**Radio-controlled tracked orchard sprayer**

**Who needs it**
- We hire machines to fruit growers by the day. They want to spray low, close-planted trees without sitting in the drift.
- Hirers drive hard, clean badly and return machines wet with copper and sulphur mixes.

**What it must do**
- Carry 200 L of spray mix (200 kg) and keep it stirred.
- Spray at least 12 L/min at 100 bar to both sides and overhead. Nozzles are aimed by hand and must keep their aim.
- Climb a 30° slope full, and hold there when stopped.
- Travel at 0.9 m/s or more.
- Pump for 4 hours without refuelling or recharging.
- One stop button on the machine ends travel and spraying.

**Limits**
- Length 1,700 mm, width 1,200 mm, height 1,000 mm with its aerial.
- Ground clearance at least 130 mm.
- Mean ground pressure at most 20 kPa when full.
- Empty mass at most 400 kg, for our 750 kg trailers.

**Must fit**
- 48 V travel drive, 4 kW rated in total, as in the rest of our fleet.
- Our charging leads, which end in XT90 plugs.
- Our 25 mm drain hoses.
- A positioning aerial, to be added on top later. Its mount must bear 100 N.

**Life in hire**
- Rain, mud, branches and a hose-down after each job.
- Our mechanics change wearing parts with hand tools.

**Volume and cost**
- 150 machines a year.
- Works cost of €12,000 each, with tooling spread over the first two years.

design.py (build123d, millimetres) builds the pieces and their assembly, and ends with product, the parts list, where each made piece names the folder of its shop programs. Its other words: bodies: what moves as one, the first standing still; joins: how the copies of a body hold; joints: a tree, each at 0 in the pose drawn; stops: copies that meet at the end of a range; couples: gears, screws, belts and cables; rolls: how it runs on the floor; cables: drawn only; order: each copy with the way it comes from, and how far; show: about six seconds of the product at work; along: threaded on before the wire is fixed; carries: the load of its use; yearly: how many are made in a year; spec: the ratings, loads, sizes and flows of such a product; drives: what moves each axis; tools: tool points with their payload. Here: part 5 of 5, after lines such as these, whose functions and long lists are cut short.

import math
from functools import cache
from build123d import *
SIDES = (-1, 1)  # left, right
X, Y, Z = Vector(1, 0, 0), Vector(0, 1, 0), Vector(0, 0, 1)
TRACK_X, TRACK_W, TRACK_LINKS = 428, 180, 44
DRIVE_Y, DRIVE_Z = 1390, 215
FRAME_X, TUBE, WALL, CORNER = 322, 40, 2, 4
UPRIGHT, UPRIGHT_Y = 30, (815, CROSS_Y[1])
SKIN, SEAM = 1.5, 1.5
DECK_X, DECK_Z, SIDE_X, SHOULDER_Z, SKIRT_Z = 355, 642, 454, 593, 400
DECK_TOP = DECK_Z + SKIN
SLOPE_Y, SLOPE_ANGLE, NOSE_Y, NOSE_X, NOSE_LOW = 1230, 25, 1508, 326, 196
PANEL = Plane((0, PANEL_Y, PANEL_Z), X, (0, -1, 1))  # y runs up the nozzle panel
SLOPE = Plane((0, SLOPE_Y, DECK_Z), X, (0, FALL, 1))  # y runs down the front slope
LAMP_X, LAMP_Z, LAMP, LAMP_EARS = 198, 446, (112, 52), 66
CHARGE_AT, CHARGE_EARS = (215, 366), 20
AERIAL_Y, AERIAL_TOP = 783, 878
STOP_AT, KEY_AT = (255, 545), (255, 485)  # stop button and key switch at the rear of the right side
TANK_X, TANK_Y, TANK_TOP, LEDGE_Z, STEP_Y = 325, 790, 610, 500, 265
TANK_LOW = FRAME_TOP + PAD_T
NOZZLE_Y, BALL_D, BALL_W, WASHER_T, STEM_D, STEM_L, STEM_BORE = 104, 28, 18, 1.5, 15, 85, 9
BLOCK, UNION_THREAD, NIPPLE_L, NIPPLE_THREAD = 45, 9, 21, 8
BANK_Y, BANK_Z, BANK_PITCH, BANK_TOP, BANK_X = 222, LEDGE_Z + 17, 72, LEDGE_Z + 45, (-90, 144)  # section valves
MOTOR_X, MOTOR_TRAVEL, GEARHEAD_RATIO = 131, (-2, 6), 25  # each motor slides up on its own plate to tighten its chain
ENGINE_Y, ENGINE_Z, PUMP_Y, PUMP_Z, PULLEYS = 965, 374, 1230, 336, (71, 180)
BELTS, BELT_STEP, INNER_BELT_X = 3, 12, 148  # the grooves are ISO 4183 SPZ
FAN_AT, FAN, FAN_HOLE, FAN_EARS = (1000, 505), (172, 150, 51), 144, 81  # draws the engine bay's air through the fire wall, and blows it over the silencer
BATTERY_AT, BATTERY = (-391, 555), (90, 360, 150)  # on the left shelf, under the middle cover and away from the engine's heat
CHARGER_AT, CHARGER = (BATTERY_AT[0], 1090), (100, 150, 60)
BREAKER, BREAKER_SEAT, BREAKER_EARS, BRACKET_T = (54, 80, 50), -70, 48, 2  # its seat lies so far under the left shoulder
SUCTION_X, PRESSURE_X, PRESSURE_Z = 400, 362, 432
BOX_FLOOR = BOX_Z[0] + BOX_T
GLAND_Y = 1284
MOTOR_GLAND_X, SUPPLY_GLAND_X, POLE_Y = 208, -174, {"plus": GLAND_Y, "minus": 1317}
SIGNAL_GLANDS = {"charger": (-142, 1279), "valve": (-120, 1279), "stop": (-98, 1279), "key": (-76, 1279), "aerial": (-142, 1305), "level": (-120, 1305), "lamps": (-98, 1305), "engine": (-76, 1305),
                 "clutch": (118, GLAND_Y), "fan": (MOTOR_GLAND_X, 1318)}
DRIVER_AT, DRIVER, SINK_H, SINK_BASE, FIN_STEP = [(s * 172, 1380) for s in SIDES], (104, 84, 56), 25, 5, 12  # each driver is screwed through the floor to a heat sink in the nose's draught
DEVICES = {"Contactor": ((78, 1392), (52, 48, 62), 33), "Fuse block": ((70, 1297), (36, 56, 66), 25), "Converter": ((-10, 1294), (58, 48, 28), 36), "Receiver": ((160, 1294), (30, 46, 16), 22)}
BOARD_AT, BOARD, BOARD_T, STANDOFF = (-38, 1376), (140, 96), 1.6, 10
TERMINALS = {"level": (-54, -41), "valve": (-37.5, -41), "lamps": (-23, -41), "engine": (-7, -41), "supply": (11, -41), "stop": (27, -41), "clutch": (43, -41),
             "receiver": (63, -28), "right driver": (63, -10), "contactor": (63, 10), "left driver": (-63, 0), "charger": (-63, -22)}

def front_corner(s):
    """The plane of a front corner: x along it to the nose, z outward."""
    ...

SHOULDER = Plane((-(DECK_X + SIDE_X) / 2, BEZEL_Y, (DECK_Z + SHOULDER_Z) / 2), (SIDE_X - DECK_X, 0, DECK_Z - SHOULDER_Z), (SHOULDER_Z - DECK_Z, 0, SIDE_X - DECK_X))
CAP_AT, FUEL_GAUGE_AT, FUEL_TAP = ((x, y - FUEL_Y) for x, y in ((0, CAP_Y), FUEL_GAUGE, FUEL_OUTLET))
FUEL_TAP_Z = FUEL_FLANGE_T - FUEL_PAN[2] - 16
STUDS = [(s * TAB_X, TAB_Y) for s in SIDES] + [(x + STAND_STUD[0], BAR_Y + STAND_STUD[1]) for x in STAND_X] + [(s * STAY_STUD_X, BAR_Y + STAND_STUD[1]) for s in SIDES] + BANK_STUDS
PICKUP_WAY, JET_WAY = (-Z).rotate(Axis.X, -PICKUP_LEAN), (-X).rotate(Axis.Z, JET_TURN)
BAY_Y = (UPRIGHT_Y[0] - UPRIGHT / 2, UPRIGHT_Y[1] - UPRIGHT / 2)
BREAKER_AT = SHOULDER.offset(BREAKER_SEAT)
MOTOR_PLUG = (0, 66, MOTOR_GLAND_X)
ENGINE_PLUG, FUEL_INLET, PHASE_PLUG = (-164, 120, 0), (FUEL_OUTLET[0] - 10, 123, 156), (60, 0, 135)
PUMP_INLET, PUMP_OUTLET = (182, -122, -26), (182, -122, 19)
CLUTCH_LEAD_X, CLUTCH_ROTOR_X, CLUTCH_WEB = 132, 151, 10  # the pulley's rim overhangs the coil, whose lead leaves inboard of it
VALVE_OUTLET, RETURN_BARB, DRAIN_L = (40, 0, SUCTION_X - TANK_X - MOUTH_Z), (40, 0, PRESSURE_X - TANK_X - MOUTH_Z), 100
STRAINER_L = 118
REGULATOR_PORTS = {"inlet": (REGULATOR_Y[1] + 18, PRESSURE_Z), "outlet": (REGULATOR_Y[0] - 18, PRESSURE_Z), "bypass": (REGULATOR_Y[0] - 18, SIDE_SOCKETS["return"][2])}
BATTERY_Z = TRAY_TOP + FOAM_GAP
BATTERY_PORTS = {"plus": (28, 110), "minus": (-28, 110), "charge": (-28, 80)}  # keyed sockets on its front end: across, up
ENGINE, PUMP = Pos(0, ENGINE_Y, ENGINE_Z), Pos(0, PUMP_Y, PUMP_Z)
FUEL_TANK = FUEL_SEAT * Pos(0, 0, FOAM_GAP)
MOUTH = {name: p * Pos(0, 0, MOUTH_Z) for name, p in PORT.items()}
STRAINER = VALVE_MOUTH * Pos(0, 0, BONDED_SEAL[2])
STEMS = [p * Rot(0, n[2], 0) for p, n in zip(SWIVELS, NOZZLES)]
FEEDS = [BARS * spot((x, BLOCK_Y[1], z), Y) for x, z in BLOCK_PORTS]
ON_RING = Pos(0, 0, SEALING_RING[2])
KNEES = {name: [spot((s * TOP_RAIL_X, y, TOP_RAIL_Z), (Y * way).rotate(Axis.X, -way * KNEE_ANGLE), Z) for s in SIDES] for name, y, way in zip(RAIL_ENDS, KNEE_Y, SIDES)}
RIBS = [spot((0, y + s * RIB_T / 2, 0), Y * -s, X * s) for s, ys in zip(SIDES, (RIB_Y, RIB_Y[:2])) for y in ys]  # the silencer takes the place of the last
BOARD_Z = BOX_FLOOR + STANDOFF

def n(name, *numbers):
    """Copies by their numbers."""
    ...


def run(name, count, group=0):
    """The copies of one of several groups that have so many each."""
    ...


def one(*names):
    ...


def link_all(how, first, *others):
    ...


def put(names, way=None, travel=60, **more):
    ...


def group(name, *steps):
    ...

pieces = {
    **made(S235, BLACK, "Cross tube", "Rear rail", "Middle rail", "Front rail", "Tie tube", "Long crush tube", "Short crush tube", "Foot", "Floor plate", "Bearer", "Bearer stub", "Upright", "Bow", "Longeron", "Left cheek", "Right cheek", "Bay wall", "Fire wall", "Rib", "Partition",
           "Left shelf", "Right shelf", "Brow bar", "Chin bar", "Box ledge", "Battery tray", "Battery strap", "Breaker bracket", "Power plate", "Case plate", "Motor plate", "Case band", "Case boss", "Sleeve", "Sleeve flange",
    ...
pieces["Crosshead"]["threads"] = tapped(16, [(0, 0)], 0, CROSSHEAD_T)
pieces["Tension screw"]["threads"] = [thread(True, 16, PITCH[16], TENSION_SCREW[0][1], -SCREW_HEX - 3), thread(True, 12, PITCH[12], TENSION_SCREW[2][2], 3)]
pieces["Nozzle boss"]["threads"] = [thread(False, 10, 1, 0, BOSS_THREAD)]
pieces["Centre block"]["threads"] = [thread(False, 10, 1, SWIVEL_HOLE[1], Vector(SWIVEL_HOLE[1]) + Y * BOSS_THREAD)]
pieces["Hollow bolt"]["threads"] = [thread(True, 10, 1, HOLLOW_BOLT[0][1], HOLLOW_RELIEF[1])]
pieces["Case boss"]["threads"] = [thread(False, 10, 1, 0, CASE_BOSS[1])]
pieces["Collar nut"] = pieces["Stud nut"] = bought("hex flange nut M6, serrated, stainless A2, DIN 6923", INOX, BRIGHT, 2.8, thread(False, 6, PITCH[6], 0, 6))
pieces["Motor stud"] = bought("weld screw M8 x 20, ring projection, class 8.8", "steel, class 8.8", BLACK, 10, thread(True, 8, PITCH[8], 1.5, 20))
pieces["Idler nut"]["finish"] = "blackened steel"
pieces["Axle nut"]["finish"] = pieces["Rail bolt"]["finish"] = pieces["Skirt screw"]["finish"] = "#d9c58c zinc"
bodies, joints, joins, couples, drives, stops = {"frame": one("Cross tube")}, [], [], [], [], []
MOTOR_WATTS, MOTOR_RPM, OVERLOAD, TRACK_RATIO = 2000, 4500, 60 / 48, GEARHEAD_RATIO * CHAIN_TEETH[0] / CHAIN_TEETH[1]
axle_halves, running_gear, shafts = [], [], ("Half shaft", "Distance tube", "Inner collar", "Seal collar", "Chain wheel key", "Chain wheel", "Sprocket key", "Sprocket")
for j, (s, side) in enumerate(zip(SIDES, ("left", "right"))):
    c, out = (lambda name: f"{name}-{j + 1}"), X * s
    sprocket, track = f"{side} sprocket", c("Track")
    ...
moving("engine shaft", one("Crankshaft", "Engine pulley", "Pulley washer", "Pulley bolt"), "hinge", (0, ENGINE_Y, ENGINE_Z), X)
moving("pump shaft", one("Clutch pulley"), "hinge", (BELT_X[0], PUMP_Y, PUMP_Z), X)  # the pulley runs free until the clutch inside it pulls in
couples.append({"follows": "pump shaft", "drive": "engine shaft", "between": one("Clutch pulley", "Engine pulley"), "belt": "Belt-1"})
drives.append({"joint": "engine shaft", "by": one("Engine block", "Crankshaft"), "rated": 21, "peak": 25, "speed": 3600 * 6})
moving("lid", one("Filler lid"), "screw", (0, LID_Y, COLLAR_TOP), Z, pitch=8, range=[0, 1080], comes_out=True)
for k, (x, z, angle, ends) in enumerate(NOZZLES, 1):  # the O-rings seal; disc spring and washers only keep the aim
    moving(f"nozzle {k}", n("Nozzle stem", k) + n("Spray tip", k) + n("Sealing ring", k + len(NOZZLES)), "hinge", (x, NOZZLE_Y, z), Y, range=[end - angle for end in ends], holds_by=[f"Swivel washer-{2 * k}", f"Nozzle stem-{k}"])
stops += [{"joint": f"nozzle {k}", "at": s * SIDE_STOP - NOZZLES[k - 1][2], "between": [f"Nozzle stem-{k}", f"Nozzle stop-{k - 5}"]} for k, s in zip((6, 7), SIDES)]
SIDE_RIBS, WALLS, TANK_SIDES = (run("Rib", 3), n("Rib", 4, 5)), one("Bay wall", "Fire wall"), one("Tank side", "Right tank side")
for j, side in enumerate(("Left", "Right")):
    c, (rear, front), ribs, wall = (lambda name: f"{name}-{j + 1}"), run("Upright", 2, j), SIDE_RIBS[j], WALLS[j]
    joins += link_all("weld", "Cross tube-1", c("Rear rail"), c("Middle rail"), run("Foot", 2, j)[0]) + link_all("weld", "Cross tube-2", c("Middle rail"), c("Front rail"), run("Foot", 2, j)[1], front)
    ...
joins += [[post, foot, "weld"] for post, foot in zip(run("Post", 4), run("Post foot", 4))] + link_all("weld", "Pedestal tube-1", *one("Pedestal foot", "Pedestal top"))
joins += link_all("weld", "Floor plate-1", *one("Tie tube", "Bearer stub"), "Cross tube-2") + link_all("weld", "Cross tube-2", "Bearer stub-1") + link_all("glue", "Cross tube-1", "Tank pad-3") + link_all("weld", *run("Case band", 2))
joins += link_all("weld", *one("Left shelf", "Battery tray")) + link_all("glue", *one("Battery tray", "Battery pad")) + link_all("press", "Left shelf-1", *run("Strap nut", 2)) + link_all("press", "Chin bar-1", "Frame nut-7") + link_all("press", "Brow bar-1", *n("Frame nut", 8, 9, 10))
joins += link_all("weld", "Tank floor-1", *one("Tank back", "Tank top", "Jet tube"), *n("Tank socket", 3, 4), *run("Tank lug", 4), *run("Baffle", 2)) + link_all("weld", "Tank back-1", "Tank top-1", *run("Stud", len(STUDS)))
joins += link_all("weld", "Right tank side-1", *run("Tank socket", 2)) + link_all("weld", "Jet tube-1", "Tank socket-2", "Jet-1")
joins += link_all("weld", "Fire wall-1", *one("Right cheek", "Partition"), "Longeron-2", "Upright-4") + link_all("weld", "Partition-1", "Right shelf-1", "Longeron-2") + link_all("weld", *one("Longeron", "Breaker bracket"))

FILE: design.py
joins += link_all("press", "Left shelf-1", *run("Unit nut", 2)) + link_all("press", "Right shelf-1", *n("Unit nut", 3, 4, 5, 6)) + link_all("press", "Fire wall-1", *run("Fan nut", 2))
joins += link_all("press", "Breaker bracket-1", *run("Breaker nut", 2)) + link_all("press", "Middle cover-1", *run("Door nut", 2)) + link_all("snap", *one("Fuel tank", "Fuel tank trim"))
joins += link_all("weld", "Tank top-1", *run("Collar stud", 8)) + link_all("weld", *one("Cowl hoop", "Deck doubler")) + link_all("weld", *one("Control box", "Box rim"))
joins += [[lug, nut, "weld"] for lug, nut in zip(run("Tank lug", 2, 1), run("Lug nut", 2))] + link_all("weld", "Tank socket-1", "Pickup tube-1") + link_all("weld", *one("Cowl hoop", "Nozzle panel")) + link_all("weld", *one("Bonnet hoop", "Front slope"))
joins += link_all("snap", "Nozzle panel-1", *run("Window trim", 4), "Wide trim-1") + link_all("glue", "Nozzle panel-1", "Long trim-1", *run("Short trim", 2)) + link_all("snap", *one("Bonnet hoop", "Switch bezel"))
joins += link_all("press", "Bonnet hoop-1", *run("Fuel tank nut", 8)) + link_all("press", "Front slope-1", *run("Hatch nut", 4)) + link_all("press", "Nose plate-1", *run("Nose nut", 6))
joins += link_all("press", "Control box-1", *run("Device nut", 8), *run("Standoff", 6)) + link_all("press", "Box rim-1", *run("Lid nut", 10))
joins += [[lamp, lens, "glue"] for lamp, lens in zip(run("Lamp", 2), run("Lamp lens", 2))]  # sealed as sold
joins += link_all("clamp", "Exhaust clamp-1", *one("Engine block", "Exhaust bellows")) + link_all("clamp", "Exhaust clamp-2", *one("Exhaust pipe", "Silencer"))
joins += link_all("weld", *one("Exhaust pipe", "Exhaust bellows")) + link_all("tie", *one("Exhaust pipe", "Exhaust lagging")) + link_all("rests", *one("Filler basket", "Filler collar"))


def sides(*steps):
    """Steps for the left and the right, each given as a function of the side's number and its outward way."""
    return [step(j, X * s) for step in steps for j, s in enumerate(SIDES)]


HAND = ("Left", "Right")
order = [
    put("Cross tube-1"), put(run("Long crush tube", 2), -Y, 80), put(run("Middle rail", 2), Z), put("Cross tube-2", Z), put(run("Rear rail", 2) + run("Front rail", 2), Z), put("Tie tube-1", Z),
    put(run("Short crush tube", 2), Z), put(run("Foot", 4), -Z), put(run("Bearer", 2) + one("Bearer stub"), Z), put("Floor plate-1", Z),
    put(run("Upright", 4), Z), put("Bow-1", Z), put(run("Longeron", 2), Z),
    *sides(lambda j, out: group(f"cheek {j + 1}", put(f"{HAND[j]} cheek-1"), put(run("Frame nut", 3, 1 - j), -Y, 20)), lambda j, out: put(f"@cheek {j + 1}", out)),
    put("Bay wall-1", -X), group("fire wall", put("Fire wall-1"), put(run("Fan nut", 2), -X, 20)), put("@fire wall", X), put("Partition-1", X),
    group("switch bracket", put("Breaker bracket-1"), put(run("Breaker nut", 2), -SHOULDER.z_dir, 20)), put("@switch bracket", -X),

    *sides(lambda j, out: put(SIDE_RIBS[j], out),
           lambda j, out: group(f"shelf {j + 1}", put(f"{HAND[j]} shelf-1"), put(run("Skirt nut", 4, j)[:3], -out, 20), put(run("Skirt nut", 4, j)[3], -front_corner(SIDES[j]).z_dir, 20),
                                put((run("Strap nut", 2) + run("Unit nut", 2), n("Unit nut", 3, 4, 5, 6))[j], -Z, 20), *[put("Battery tray-1", Z)] * (j == 0)),
           lambda j, out: put(f"@shelf {j + 1}", out, 150)),
    group("chin", put("Chin bar-1"), put("Frame nut-7", -Y, 20)), put("@chin", Y),
    group("brow", put("Brow bar-1"), put("Frame nut-8", -Y, 20), put(n("Frame nut", 9, 10), -SLOPE.z_dir, 20)), put("@brow", Y),
    *sides(lambda j, out: group(f"ledge {j + 1}", put(f"Box ledge-{j + 1}"), put(run("Frame nut", 2, 5 + j), -Z, 20)), lambda j, out: put(f"@ledge {j + 1}", Z)),
    put(run("Rib trim", len(RIBS)), -Y, 20), put(run("Rivet nut", 4), Z), put(run("Frame plug", 2), -Y), *sides(lambda j, out: put(n("Cross tube plug", j + 1, j + 3), out)),

    *axle_halves, group("band", put("Case band-1"), put("Case band-2", Z), put(run("Case boss", 2), Y), put("Sealing ring-18", Y), put(one("Case plug", "Breather") + run("Inspection plug", 2), Y),
                        put("Oil plug-1", -Z), put("Oil plug-2", Z)),
    group("drive axle", put("@left half axle"), put("Case gasket-1", X), put("@band", X, 100), put("Case gasket-2", X), put("@right half axle", X, 100),
          *[put(n("Case spacer", k, k + 2, k + 4), Y * s) for k, s in zip((1, 2), (1, -1))],
          *[put(n("Case bolt", k, k + 2, k + 4), path=[[150, 0, 0], [0, s * 60, 0]]) for k, s in zip((1, 2), (1, -1))], *[put(n("Case nut", k, k + 2, k + 4), path=[[-20, 0, 0], [0, s * 60, 0]]) for k, s in zip((1, 2), (1, -1))]),
    put("@drive axle", -Z, 320), *sides(lambda j, out: put(run("Axle bolt", 4, j), -out, 30)),
    *running_gear,

    put("Battery pad-1", Z), put("Battery-1", Z, 260), put("Battery strap-1", Z, 260), put(run("Strap bolt", 2), Z),
    put("Charge controller-1", path=[[0, 0, 55], [-130, 0, 0]]), put(run("Unit bolt", 2), path=[[0, 0, 60], [-130, 0, 0]]), put("Breaker-1", SHOULDER.z_dir, 100), put(run("Breaker screw", 2), SHOULDER.z_dir, 90),
    put("Heat shield-1", turn={"at": [2 - FRAME_X, BAY_Y[0] + UPRIGHT + SKIN, 0], "axis": [0, 0, 1], "angle": 27}, path=[[33, 0, 0], [0, 0, 300]]),
    *sides(lambda j, out: put(run("Shield screw", 2, j), path=[[0, 30, 0], list(out * -60), [0, 0, 260]])),
    group("power unit", put("Power plate-1"), put(run("Rubber mount", 5), -Z), put(run("Mount nut", 5), Z),
          put(one("Engine block", "Fan shroud", "Generator", "Air cleaner", "Crankshaft"), Z), put(run("Engine bolt", 4), -Z),
          put("Engine pulley-1", X), put("Pulley washer-1", X), put("Pulley bolt-1", X), put(one("Pump", "Clutch pulley"), X, 220), put(run("Pump bolt", 4), -Z), put(run("Belt", BELTS), in_place="wound")),  # endless belts, laid on with the pump slid in
    put("@power unit", Z, 480), put(run("Mount nut", 5, 1), -Z),
    group("down pipe", put("Exhaust pipe-1"), put("Exhaust bellows-1", -X), put("Exhaust clamp-1", -X), put("Exhaust clamp-2", X)), put("@down pipe", X, 330), put("Exhaust lagging-1", in_place="wound"),
    put("Silencer-1", path=[[26, 0, 0], [0, 0, 260]]), put(n("Unit bolt", 5, 6), Z, 20), put("Bay fan-1", path=[[12, 0, 0], [0, 0, 250]]), put(run("Fan screw", 2), X, 70),

    group("tank", put("Tank floor-1"), put("Tank side-1", -X), put(run("Baffle", 2), Z), put(n("Tank socket", 3, 4), Y, 30),
          group("piped side", put("Right tank side-1"), put(run("Tank socket", 2), X, 30), put(one("Pickup tube", "Jet tube"), -X), put("Jet-1", JET_WAY, 20)), put("@piped side", X, 230),
          group("back", put("Tank back-1"), put(run("Stud", len(STUDS)), path=[[0, 0, -30], [0, 300, 0]])), put("@back", -Y, 280),
          group("top", put("Tank top-1"), put(run("Collar stud", 8), -Z)), put("@top", Z),
          put(n("Tank lug", 1, 2), -Z), put(n("Tank lug", 3, 4), Y), put(run("Lug nut", 2), Y),
          put(n("Bonded seal", 3, 4), Y, 20), put(one("Level sensor", "Drain valve"), Y, 20),
          put("Collar gasket-1", Z), put(run("Gasket spacer", 8), Z), put("Filler collar-1", Z), put(run("Collar nut", 8), Z)),
    put(run("Tank pad", 3), Z, 20), put("@tank", -Y, 1000), put(run("Rear tank bolt", 2), -Y, 90), put(run("Tank nut", 2), Y, 30), put(run("Front tank bolt", 2), -Z, 70),
    put(run("Bonded seal", 2), X, 20), put("Return tail-1", X, 20), group("suction", put("Tank valve-1"), put("Bonded seal-5", Y), put("Strainer-1", Y)), put("@suction", X, 20),
    put("Regulator-1", Z, 260), put(n("Unit bolt", 3, 4), path=[[0, 0, 15], [40, 0, 0], [0, 0, 250]]), put("Pressure gauge-1", X),

    *sides(lambda j, out: group(f"spray bar {j + 1}", put(f"{HAND[j]} spray bar-1"),
                                *[put(name, -out, 340) for name in (n("Nozzle boss", 2) + n("Bar stand", 1) + n("Nozzle boss", 3) + n("Bar stand", 2), n("Nozzle boss", 5) + n("Bar stand", 4) + n("Nozzle boss", 4) + n("Bar stand", 3))[j]],
                                put(f"Leg stay-{j + 1}", -Z, 120), put(f"Nozzle boss-{(1, 6)[j]}", -Z), put(f"Bar plug-{j + 1}", -Z), put(f"Nozzle stop-{j + 1}", -Z))),
    group("spray arch", put("Centre block-1"), put(n("Sealing ring", 15, 16, 17), Y), put(run("Hose nipple", 3), Y), *sides(lambda j, out: put(f"Bar union-{j + 1}", out), lambda j, out: put(f"@spray bar {j + 1}", out))),
    put("@spray arch", path=[[0, 0, 15.5], [0, -270, 0]]), put("Valve bank-1", Z, 150), put(n("Stud nut", *range(3, 11)), Z, 20),

    group("controls", put("Control box-1"), put(run("Device nut", 8) + run("Standoff", 6), -Z, 20), *sides(lambda j, out: put(f"Box end-{j + 1}", out)),
          group("rim", put("Box rim-1"), put(run("Lid nut", 10), -Z, 20)), put("@rim", Z), put(run("Gland", 4) + run("Small gland", 10), -Z), put(run("Gland nut", 4) + run("Small gland nut", 10), Z, 100),
          put(run("Motor driver", 2) + one("Contactor", "Fuse block", "Converter", "Receiver", "Board"), Z, 100), put(run("Device screw", 8) + run("Board screw", 6), Z, 100),
          put(run("Heat sink", 2), -Z), put(run("Driver screw", 8), -Z)),
    put("@controls", Z, 250), put(run("Box bolt", 4), Z, 100), put("Box gasket-1", Z, 130), put(n("Gasket spacer", *range(17, 27)), Z), put("Box lid-1", Z, 130), put(run("Lid screw", 10), Z),

    group("pedestal", put("Pedestal foot-1"), put("Pedestal tube-1", Z), put("Pedestal top-1", Z)),
    group("cowl", put("Cowl hoop-1"), put("Deck doubler-1", -Z), put("Nozzle panel-1", -Y), *sides(lambda j, out: put(f"{HAND[j]} corner-1", -Y)), put(run("Window trim", 4) + one("Wide trim"), PANEL.z_dir, 20),
          put(one("Long trim") + run("Short trim", 2), -PANEL.y_dir, 20), put("@pedestal", Z), put(run("Pedestal screw", 2), -Z)),
    put("@cowl", Z, 280), put(n("Stud nut", 1, 2), Z, 20),
    group("cover", put("Middle cover-1"), put(run("Door nut", 2), -X, 20), put(one("Stop button", "Stop head"), X), put("Key switch-1", X), put(run("Switch nut", 2), -X)),
    put("@cover", Z, 280), put("Service door-1", X), put(run("Door knob", 2), X),
    group("nose", put("Nose plate-1"), put(run("Nose nut", 6), -Y), *[put(n("Lamp", k) + n("Lamp lens", k), Y) for k in (1, 2)], put("Charge socket-1", Y), put(run("Lamp screw", 4) + run("Socket screw", 2), Y)),
    put("@nose", Y), put(run("Nose screw", 8), Y),
    group("bonnet", put("Bonnet hoop-1"), put(run("Fuel tank nut", 8), -Z), group("slope", put("Front slope-1"), put(run("Hatch nut", 4), -SLOPE.z_dir, 20)), put("@slope", Y),
          put("Aerial-1", Z), put("Aerial nut-1", -Z), put("Switch bezel-1", SHOULDER.z_dir)),
    put("@bonnet", Z, 340), *sides(lambda j, out: put(run("Skirt screw", 4, j)[:3], out), lambda j, out: put(run("Skirt screw", 4, j)[3], front_corner(SIDES[j]).z_dir)), put(run("Slope screw", 2), SLOPE.z_dir),
    group("hatch", put("Hatch-1"), put(run("Handle", 2), SLOPE.z_dir), put(run("Handle screw", 4), -SLOPE.z_dir)), put("@hatch", SLOPE.z_dir), put(run("Hatch screw", 4), SLOPE.z_dir),
    group("fuel", put(one("Fuel tank", "Fuel gauge")), put("Fuel tank trim-1", Z, 80)),
    put("Fuel tank gasket-1", Z), put(run("Gasket spacer", 8, 1), Z), put("@fuel", Z, 90), put(run("Fuel tank screw", 8), Z), put("Fuel cap-1", Z),
    *sides(lambda j, out: group(f"rail {j + 1}", put(f"Top rail-{j + 1}"), put(f"Rail tail-{j + 1}", -Y), put(f"Rail nose-{j + 1}", Y), put(run("Post", 2, j), -Z), put(run("Rail sleeve", 2, j), -Z, 80), put(run("Post foot", 2, j), -Z),
                                put(f"Rail plug-{j + 1}", Plane(KNEES["rear"][j]).z_dir), put(f"Rail plug-{j + 3}", Plane(KNEES["front"][j]).z_dir)),
           lambda j, out: put(f"@rail {j + 1}", Z, 100)), put(run("Rail bolt", 4), Z, 100),
    *[step for k, stem in enumerate(STEMS, 1) for step in (
        group(f"swivel {k}", put(f"Hollow bolt-{k}"), put(f"Disc spring-{k}", Y), put(f"Swivel washer-{2 * k - 1}", Y), put(run("O-ring", 2, k - 1), Y), put(f"Nozzle stem-{k}", Y), put(f"Swivel washer-{2 * k}", Y),
              put(f"Sealing ring-{k}", Y), put(f"Sealing ring-{k + len(STEMS)}", Plane(stem).z_dir, 20), put(f"Spray tip-{k}", Plane(stem).z_dir, 20)),
        put(f"@swivel {k}", -Y, 120))],
    put("Filler basket-1", Z, 220), put("Filler lid-1", Z),
]


def cable(d, finish, *corners):
    """A cable or hose that runs straight between its corners and bends round them."""
    corners = [Vector(p) for p in corners]
    ways = [(b - a).normalized() for a, b in zip(corners, corners[1:])]
    points = [(corners[0], ways[0])]
    for corner, before, after in zip(corners[1:], ways, ways[1:]):
        back = 3.02 * d * math.tan(math.radians(before.get_angle(after) / 2))
        points += [(corner - before * back, before), (corner + after * back, after)]
    return {"d": d, "finish": finish, "through": [["frame", [round(v, 2) for v in p], [round(v, 4) for v in way]] for p, way in points + [(corners[-1], ways[-1])]]}


def face(name, axis, s):
    """Where a side of a unit in the control box lies: axis 0 across, 1 along."""
    middle, size, _ = DEVICES[name]
    return middle[axis] + s * size[axis] / 2


def terminal(name, z):
    """From the height z down into a socket of the board."""
    x, y = BOARD_AT[0] + TERMINALS[name][0], BOARD_AT[1] + TERMINALS[name][1]
    return [(x, y, z), (x, y, BOARD_Z + BOARD_T + 8)]


def entry(name, y, z, top):
    """Across the engine bay at y and z, forward under the box, and up through a gland."""
    gx, gy = SIGNAL_GLANDS[name]
    return [(gx, y, z), (gx, gy, z), (gx, gy, top)]


def left_bay(name, k, y, top):
    """In lane k along the left bay, over the battery and inboard behind the main switch; then down to the box."""
    outer, turn, inner = BAY_X - k * LANE, 845 + k * LANE, LANE_X - k * LANE
    return [(outer, turn, BAY_Z), (inner, turn, BAY_Z), (inner, y, BAY_Z), (inner, y, LANE_Z[1]), *entry(name, y, LANE_Z[1], top)]


def battery_port(name, y):
    """From a socket of the battery forward through the ribs."""
    x, z = BATTERY_AT[0] + BATTERY_PORTS[name][0], BATTERY_Z + BATTERY_PORTS[name][1]
    return [(x, BATTERY_AT[1] + BATTERY[1] / 2 + 20, z), (x, y, z)]


def main_line(pole, colour, s, x, high, drop, low):
    """One pole from the battery through the main switch and the charge controller's shunt to the fuse block."""
    into, out_of = (BREAKER_AT.from_local_coords((s * BREAKER[0] / 4, v * BREAKER[1] / 2, 20)) for v in SIDES)
    y, top, across = POLE_Y[pole], SKIRT_Z + SKIN + CHARGER[2], 1228
    return [cable(CORE, colour, *battery_port(pole, 850), into - Y * 15, into),
            cable(CORE, colour, out_of, out_of + Y * 45, (out_of.X, out_of.Y + 45, top)),
            cable(CORE, colour, (x, 1140, top), (x, 1140, high), (x, across, high), (drop, across, high), (drop, across, low), (SUPPLY_GLAND_X, across, low), (SUPPLY_GLAND_X, y, low), (SUPPLY_GLAND_X, y, 506),
                  (face("Fuse block", 0, -1), y, 506))]


def section_hose(k):
    """From a valve of the bank to the centre block."""
    end, x = (FEEDS[k] * ON_RING * Pos(0, 0, NIPPLE_L)).position, (k - 1) * BANK_PITCH
    return cable(10, HOSE, (x, BANK_Y, BANK_TOP), *[(u, BANK_Y, end.Z) for u in (x, end.X)[:1 + bool(x)]], end)


POWER, PLUS, MINUS, SIGNAL, HOSE, CORE = "orange rubber", "red rubber", "black rubber", "black rubber", "black rubber", 8.5
LANE, LANE_X, BAY_X, BAY_Z, LANE_Z = 7, -266, -376, 571, (396, 408)
LANE_Y = [1212 + LANE * k for k in range(5)]
LAMP_BACK, CHARGER_TOP, DRIVER_SIDE, DRIVER_REAR = NOSE_Y + SKIN - 28, SKIRT_Z + SKIN + CHARGER[2], DRIVER_AT[1][0] - DRIVER[0] / 2, DRIVER_AT[1][1] - DRIVER[1] / 2
inlet, outlet, engine_plug, fuel_inlet, phases = ((place * Pos(*p)).position for place, p in ((PUMP, PUMP_INLET), (PUMP, PUMP_OUTLET), (ENGINE, ENGINE_PLUG), (ENGINE, FUEL_INLET), (ENGINE, PHASE_PLUG)))
level, suction, bypass, fuel_tap = ((place * Pos(*p)).position for place, p in ((MOUTH["level"], (0, 0, 42)), (STRAINER, (0, 0, STRAINER_L)), (MOUTH["return"], RETURN_BARB), (FUEL_TANK, (*FUEL_TAP, FUEL_TAP_Z))))
regulator = {name: Vector(PRESSURE_X, *p) for name, p in REGULATOR_PORTS.items()}

# Supply rails:
#   48 V, 120 A peak: battery (fuse 125 A), main switch (two-pole breaker 125 A, worked from outside), charge controller, fuse block; there plus runs on through the contactor (150 A) to both motor drivers,
#     and minus straight to them. Single cores, 16 mm2. The generator's three phases end at the charge controller, which starts the engine, holds the rail under 54.6 V and lets 10 A at most into the battery.
#     Two 5 A branch fuses feed the converter and the bay fan, which has its own thermostat.
#   12 V, 10 A: converter, turned on by the key switch; it supplies the board by a lead of 2 x 1.5 mm2, and through the board's switches the contactor's coil, pump clutch, three section valves and lamps.
#   5 V, 1 A: regulator on the board, for its controller, the receiver, the level sensor and the throttle servo.
# Track motors (48 A rated, 60 A peak each), their Hall sensors and spring brakes: one cable each from the motor's keyed socket to its driver; the board gives each driver speed and direction.
# Stop button: its contacts lie in the 12 V feed of the contactor's coil, the clutch, the ignition relay and the charge controller's run and start inputs. Pressing it, or turning the key off, cuts both drives,
#   applies the brakes, stops the pump, bars the starter and earths the ignition, whatever the board's controller does.
# Engine (ignition, throttle), charge controller (run, start, battery voltage), level sensor, receiver: to the board's sockets of those names. Aerial: coaxial lead to the receiver. Charge socket: to the battery's fused port.
# A lead under 8 across has all its cores in one sheath. Stop button, key switch and aerial have plugs and 300 of spare lead, so that their covers lift off. Plugs, spare lead, cable ties and hose clamps are left out
cables = [
    *[cable(12, POWER, (x, DRIVE_Y - MOTOR_PLUG[1], DRIVE_Z + MOTOR_X), (x, GLAND_Y, DRIVE_Z + MOTOR_X), (x, GLAND_Y, 493), (x, DRIVER_REAR, 493)) for x in (-MOTOR_GLAND_X, MOTOR_GLAND_X)],
    *main_line("plus", PLUS, 1, -385, 548, -298, 378), *main_line("minus", MINUS, -1, -402, 530, -310, 360),
    cable(16, POWER, phases, (phases.X, phases.Y, 558), (-120, phases.Y, 558), (-358, 1080, 558), (-358, 1080, CHARGER_TOP)),
    cable(CORE, PLUS, (75, face("Fuse block", 1, 1), 496), (75, face("Contactor", 1, -1), 496)),
    *[cable(CORE, PLUS, (face("Contactor", 0, s), 1400, 492), (s * DRIVER_SIDE, 1400, 492)) for s in SIDES],
    cable(CORE, MINUS, (59, face("Fuse block", 1, 1), 494), (59, 1352, 494), (-DRIVER_SIDE, 1352, 494)),
    cable(CORE, MINUS, (face("Fuse block", 0, 1), 1294, 492), (150, 1294, 492), (150, DRIVER_REAR, 492)),
    cable(5, POWER, (face("Fuse block", 0, -1), 1304, 468), (face("Converter", 0, 1), 1304, 468)),
    cable(4, POWER, (FRAME_X + SKIN, FAN_AT[0], 440), (284, FAN_AT[0], 440), (284, FAN_AT[0], 400), (284, SIGNAL_GLANDS["fan"][1], 400), (*SIGNAL_GLANDS["fan"], 400), (*SIGNAL_GLANDS["fan"], 474),
          (face("Fuse block", 0, 1), SIGNAL_GLANDS["fan"][1], 474)),
    cable(7, POWER, (CHARGE_AT[0], NOSE_Y + SKIN - 22, CHARGE_AT[1]), (CHARGE_AT[0], 1462, CHARGE_AT[1]), (100, 1462, CHARGE_AT[1]), (100, 1462, 275), (100, 1297, 275), (-305, 1297, 275), (-305, 1212, 275),
          (-305, 1212, battery_port("charge", 0)[0][2]), *battery_port("charge", 1212)[::-1]),
    cable(6, PLUS, (-17, 1294, BOX_FLOOR + DEVICES["Converter"][1][2]), (-17, 1294, 515), *terminal("supply", 515)),
    cable(2.5, SIGNAL, (148, 1308, BOX_FLOOR + DEVICES["Receiver"][1][2]), (148, 1308, 484), (100, 1342, 484), *terminal("receiver", 484)),
    *[cable(4, SIGNAL, (x, terminal(name, 0)[0][1], 482), *terminal(name, 482)) for name, x in (("left driver", -DRIVER_SIDE), ("contactor", face("Contactor", 0, -1)))],
    cable(4, SIGNAL, (DRIVER_SIDE, 1360, 482), (45, 1360, 482), *terminal("right driver", 482)),
    cable(4, SIGNAL, (CLUTCH_LEAD_X, PUMP_Y, PUMP_Z + 42), (CLUTCH_LEAD_X, PUMP_Y, 408), (*SIGNAL_GLANDS["clutch"], 408), (*SIGNAL_GLANDS["clutch"], 482), (96, 1333, 482), *terminal("clutch", 482)),
    cable(5, SIGNAL, (SIDE_X + SKIN - 48, *STOP_AT), (BAY_X + 26, *STOP_AT), (BAY_X, STOP_AT[0], BAY_Z), *left_bay("stop", 0, LANE_Y[1], 497), *terminal("stop", 497)),
    cable(4, SIGNAL, (SIDE_X + SKIN - 45, *KEY_AT), (380, *KEY_AT), (380, KEY_AT[0], 534), (BAY_X + 30, KEY_AT[0], 534), (BAY_X - LANE, KEY_AT[0], BAY_Z), *left_bay("key", 1, LANE_Y[0], 469),
          (face("Converter", 0, -1), SIGNAL_GLANDS["key"][1], 469)),
    cable(5, SIGNAL, (BANK_X[0], BANK_Y, BANK_Z), (BAY_X - 2 * LANE, BANK_Y, BANK_Z), (BAY_X - 2 * LANE, BANK_Y, BAY_Z), *left_bay("valve", 2, LANE_Y[2], 492), *terminal("valve", 492)),
    cable(5, SIGNAL, (-364, 1150, CHARGER_TOP), (-364, 1150, 500), (-364, LANE_Y[4], 500), (-292, LANE_Y[4], 500), (-292, LANE_Y[4], LANE_Z[1]), *entry("charger", LANE_Y[4], LANE_Z[1], 484), *terminal("charger", 484)),
    cable(5, SIGNAL, engine_plug, (engine_plug.X, 1195, engine_plug.Z), (-120, 1195, engine_plug.Z), *entry("engine", 1240, LANE_Z[0], 492), *terminal("engine", 492)),
    cable(3, SIGNAL, (0, AERIAL_Y, DECK_TOP - 12), (0, AERIAL_Y, 621), (-287, AERIAL_Y, 621), (-287, LANE_Y[3], 621), (-287, LANE_Y[3], LANE_Z[0]), *entry("aerial", LANE_Y[3], LANE_Z[0], 521),
          (158, SIGNAL_GLANDS["aerial"][1], 521), (158, SIGNAL_GLANDS["aerial"][1], BOX_FLOOR + DEVICES["Receiver"][1][2])),
    cable(4, SIGNAL, level, (level.X, 890, level.Z), (-268, 940, level.Z), (-268, LANE_Y[0], level.Z), (-268, LANE_Y[0], LANE_Z[0]), *entry("level", LANE_Y[0], LANE_Z[0], 482), *terminal("level", 482)),
    cable(4, SIGNAL, (-160, LAMP_BACK, 434), (-160, 1450, 434), (SIGNAL_GLANDS["lamps"][0], 1450, 434), (SIGNAL_GLANDS["lamps"][0], 1332, 434), *entry("lamps", 1332, LANE_Z[1], 482), *terminal("lamps", 482)),
    cable(4, SIGNAL, (-LAMP_X, LAMP_BACK, 455), (-LAMP_X, 1465, 455), (LAMP_X, 1465, 455), (LAMP_X, LAMP_BACK, 455)),
    # hoses: petrol; suction from the strainer; steel-braided pressure hose, of 8 bore through the regulator to the valve bank and of 5 bore on to the three sections; the regulator's bypass to the jet in the tank
    cable(8, HOSE, fuel_tap, (fuel_tap.X, fuel_tap.Y, fuel_inlet.Z), fuel_inlet - Y * 40, fuel_inlet),
    cable(25, HOSE, inlet, (270, inlet.Y, inlet.Z), (237, 870, suction.Z), (suction.X, 870, suction.Z), suction),
    cable(14, HOSE, outlet, (228, outlet.Y, outlet.Z), (228, 872, PRESSURE_Z), (PRESSURE_X, 872, PRESSURE_Z), regulator["inlet"]),
    cable(14, HOSE, regulator["outlet"], (PRESSURE_X, BANK_Y, PRESSURE_Z), (PRESSURE_X, BANK_Y, BANK_Z), (BANK_X[1], BANK_Y, BANK_Z)),
    *[section_hose(k) for k in range(3)],
    cable(20, HOSE, regulator["bypass"], bypass),
]

product = {
    "name": "Tracked orchard sprayer",
    "yearly": 150,
    "pieces": pieces, "bodies": bodies, "joins": joins, "joints": joints, "stops": stops, "couples": couples, "drives": drives, "order": order, "cables": cables,
    "rolls": {"along": [0, 1, 0], "wheels": [["left sprocket", "Sprocket-1"], ["right sprocket", "Sprocket-2"]]},  # the sprockets drive the tracks, and these lie on the floor
    "tools": [{"on": "Tank floor-1", "at": [0, TANK_Y / 2, TANK_LOW], "payload_kg": 200}],
    "show": [{"move": {"nozzle 1": -30, "nozzle 2": -15, "nozzle 3": 5, "nozzle 4": -14, "nozzle 5": -20, "nozzle 6": -65, "nozzle 7": 65}, "seconds": 1.5},
             {"move": {"roll": 900, "engine shaft": 2160}, "seconds": 4, "steady": True}],
    "carries": [{"on": ["Tank floor-1"], "newtons": 2000}],
    "spec": {"grams": 300000,
             "size": [1523, 2 * TRACK_X + TRACK_W, AERIAL_TOP], "volts": 48, "watts": 2 * MOTOR_WATTS,
             "hot": {"Silencer-1": 350, "Exhaust pipe-1": 350, "Exhaust bellows-1": 350, "Exhaust lagging-1": 90, "Engine block-1": 120, "Generator-1": 80, "Fan shroud-1": 60, "Air cleaner-1": 45, "Crankshaft-1": 100},
             "loads": [{"in": f"{side} spray bar-1", "bar": 110} for side in HAND] + [{"joint": "left sprocket", "newton_metres": drives[0]["peak"]}, {"on": "Idler-1", "newtons": 1400, "way": [1, 0, 0]}],
             "flows": [{"of": "water", "bar": 110, "in": list((feed * Pos(0, 0, NIPPLE_L - 3)).position), "out": list((STEMS[k] * Pos(0, 0, STEM_L + 5)).position), "bore": 3} for feed, k in zip(FEEDS, (5, 2, 6))]},
}
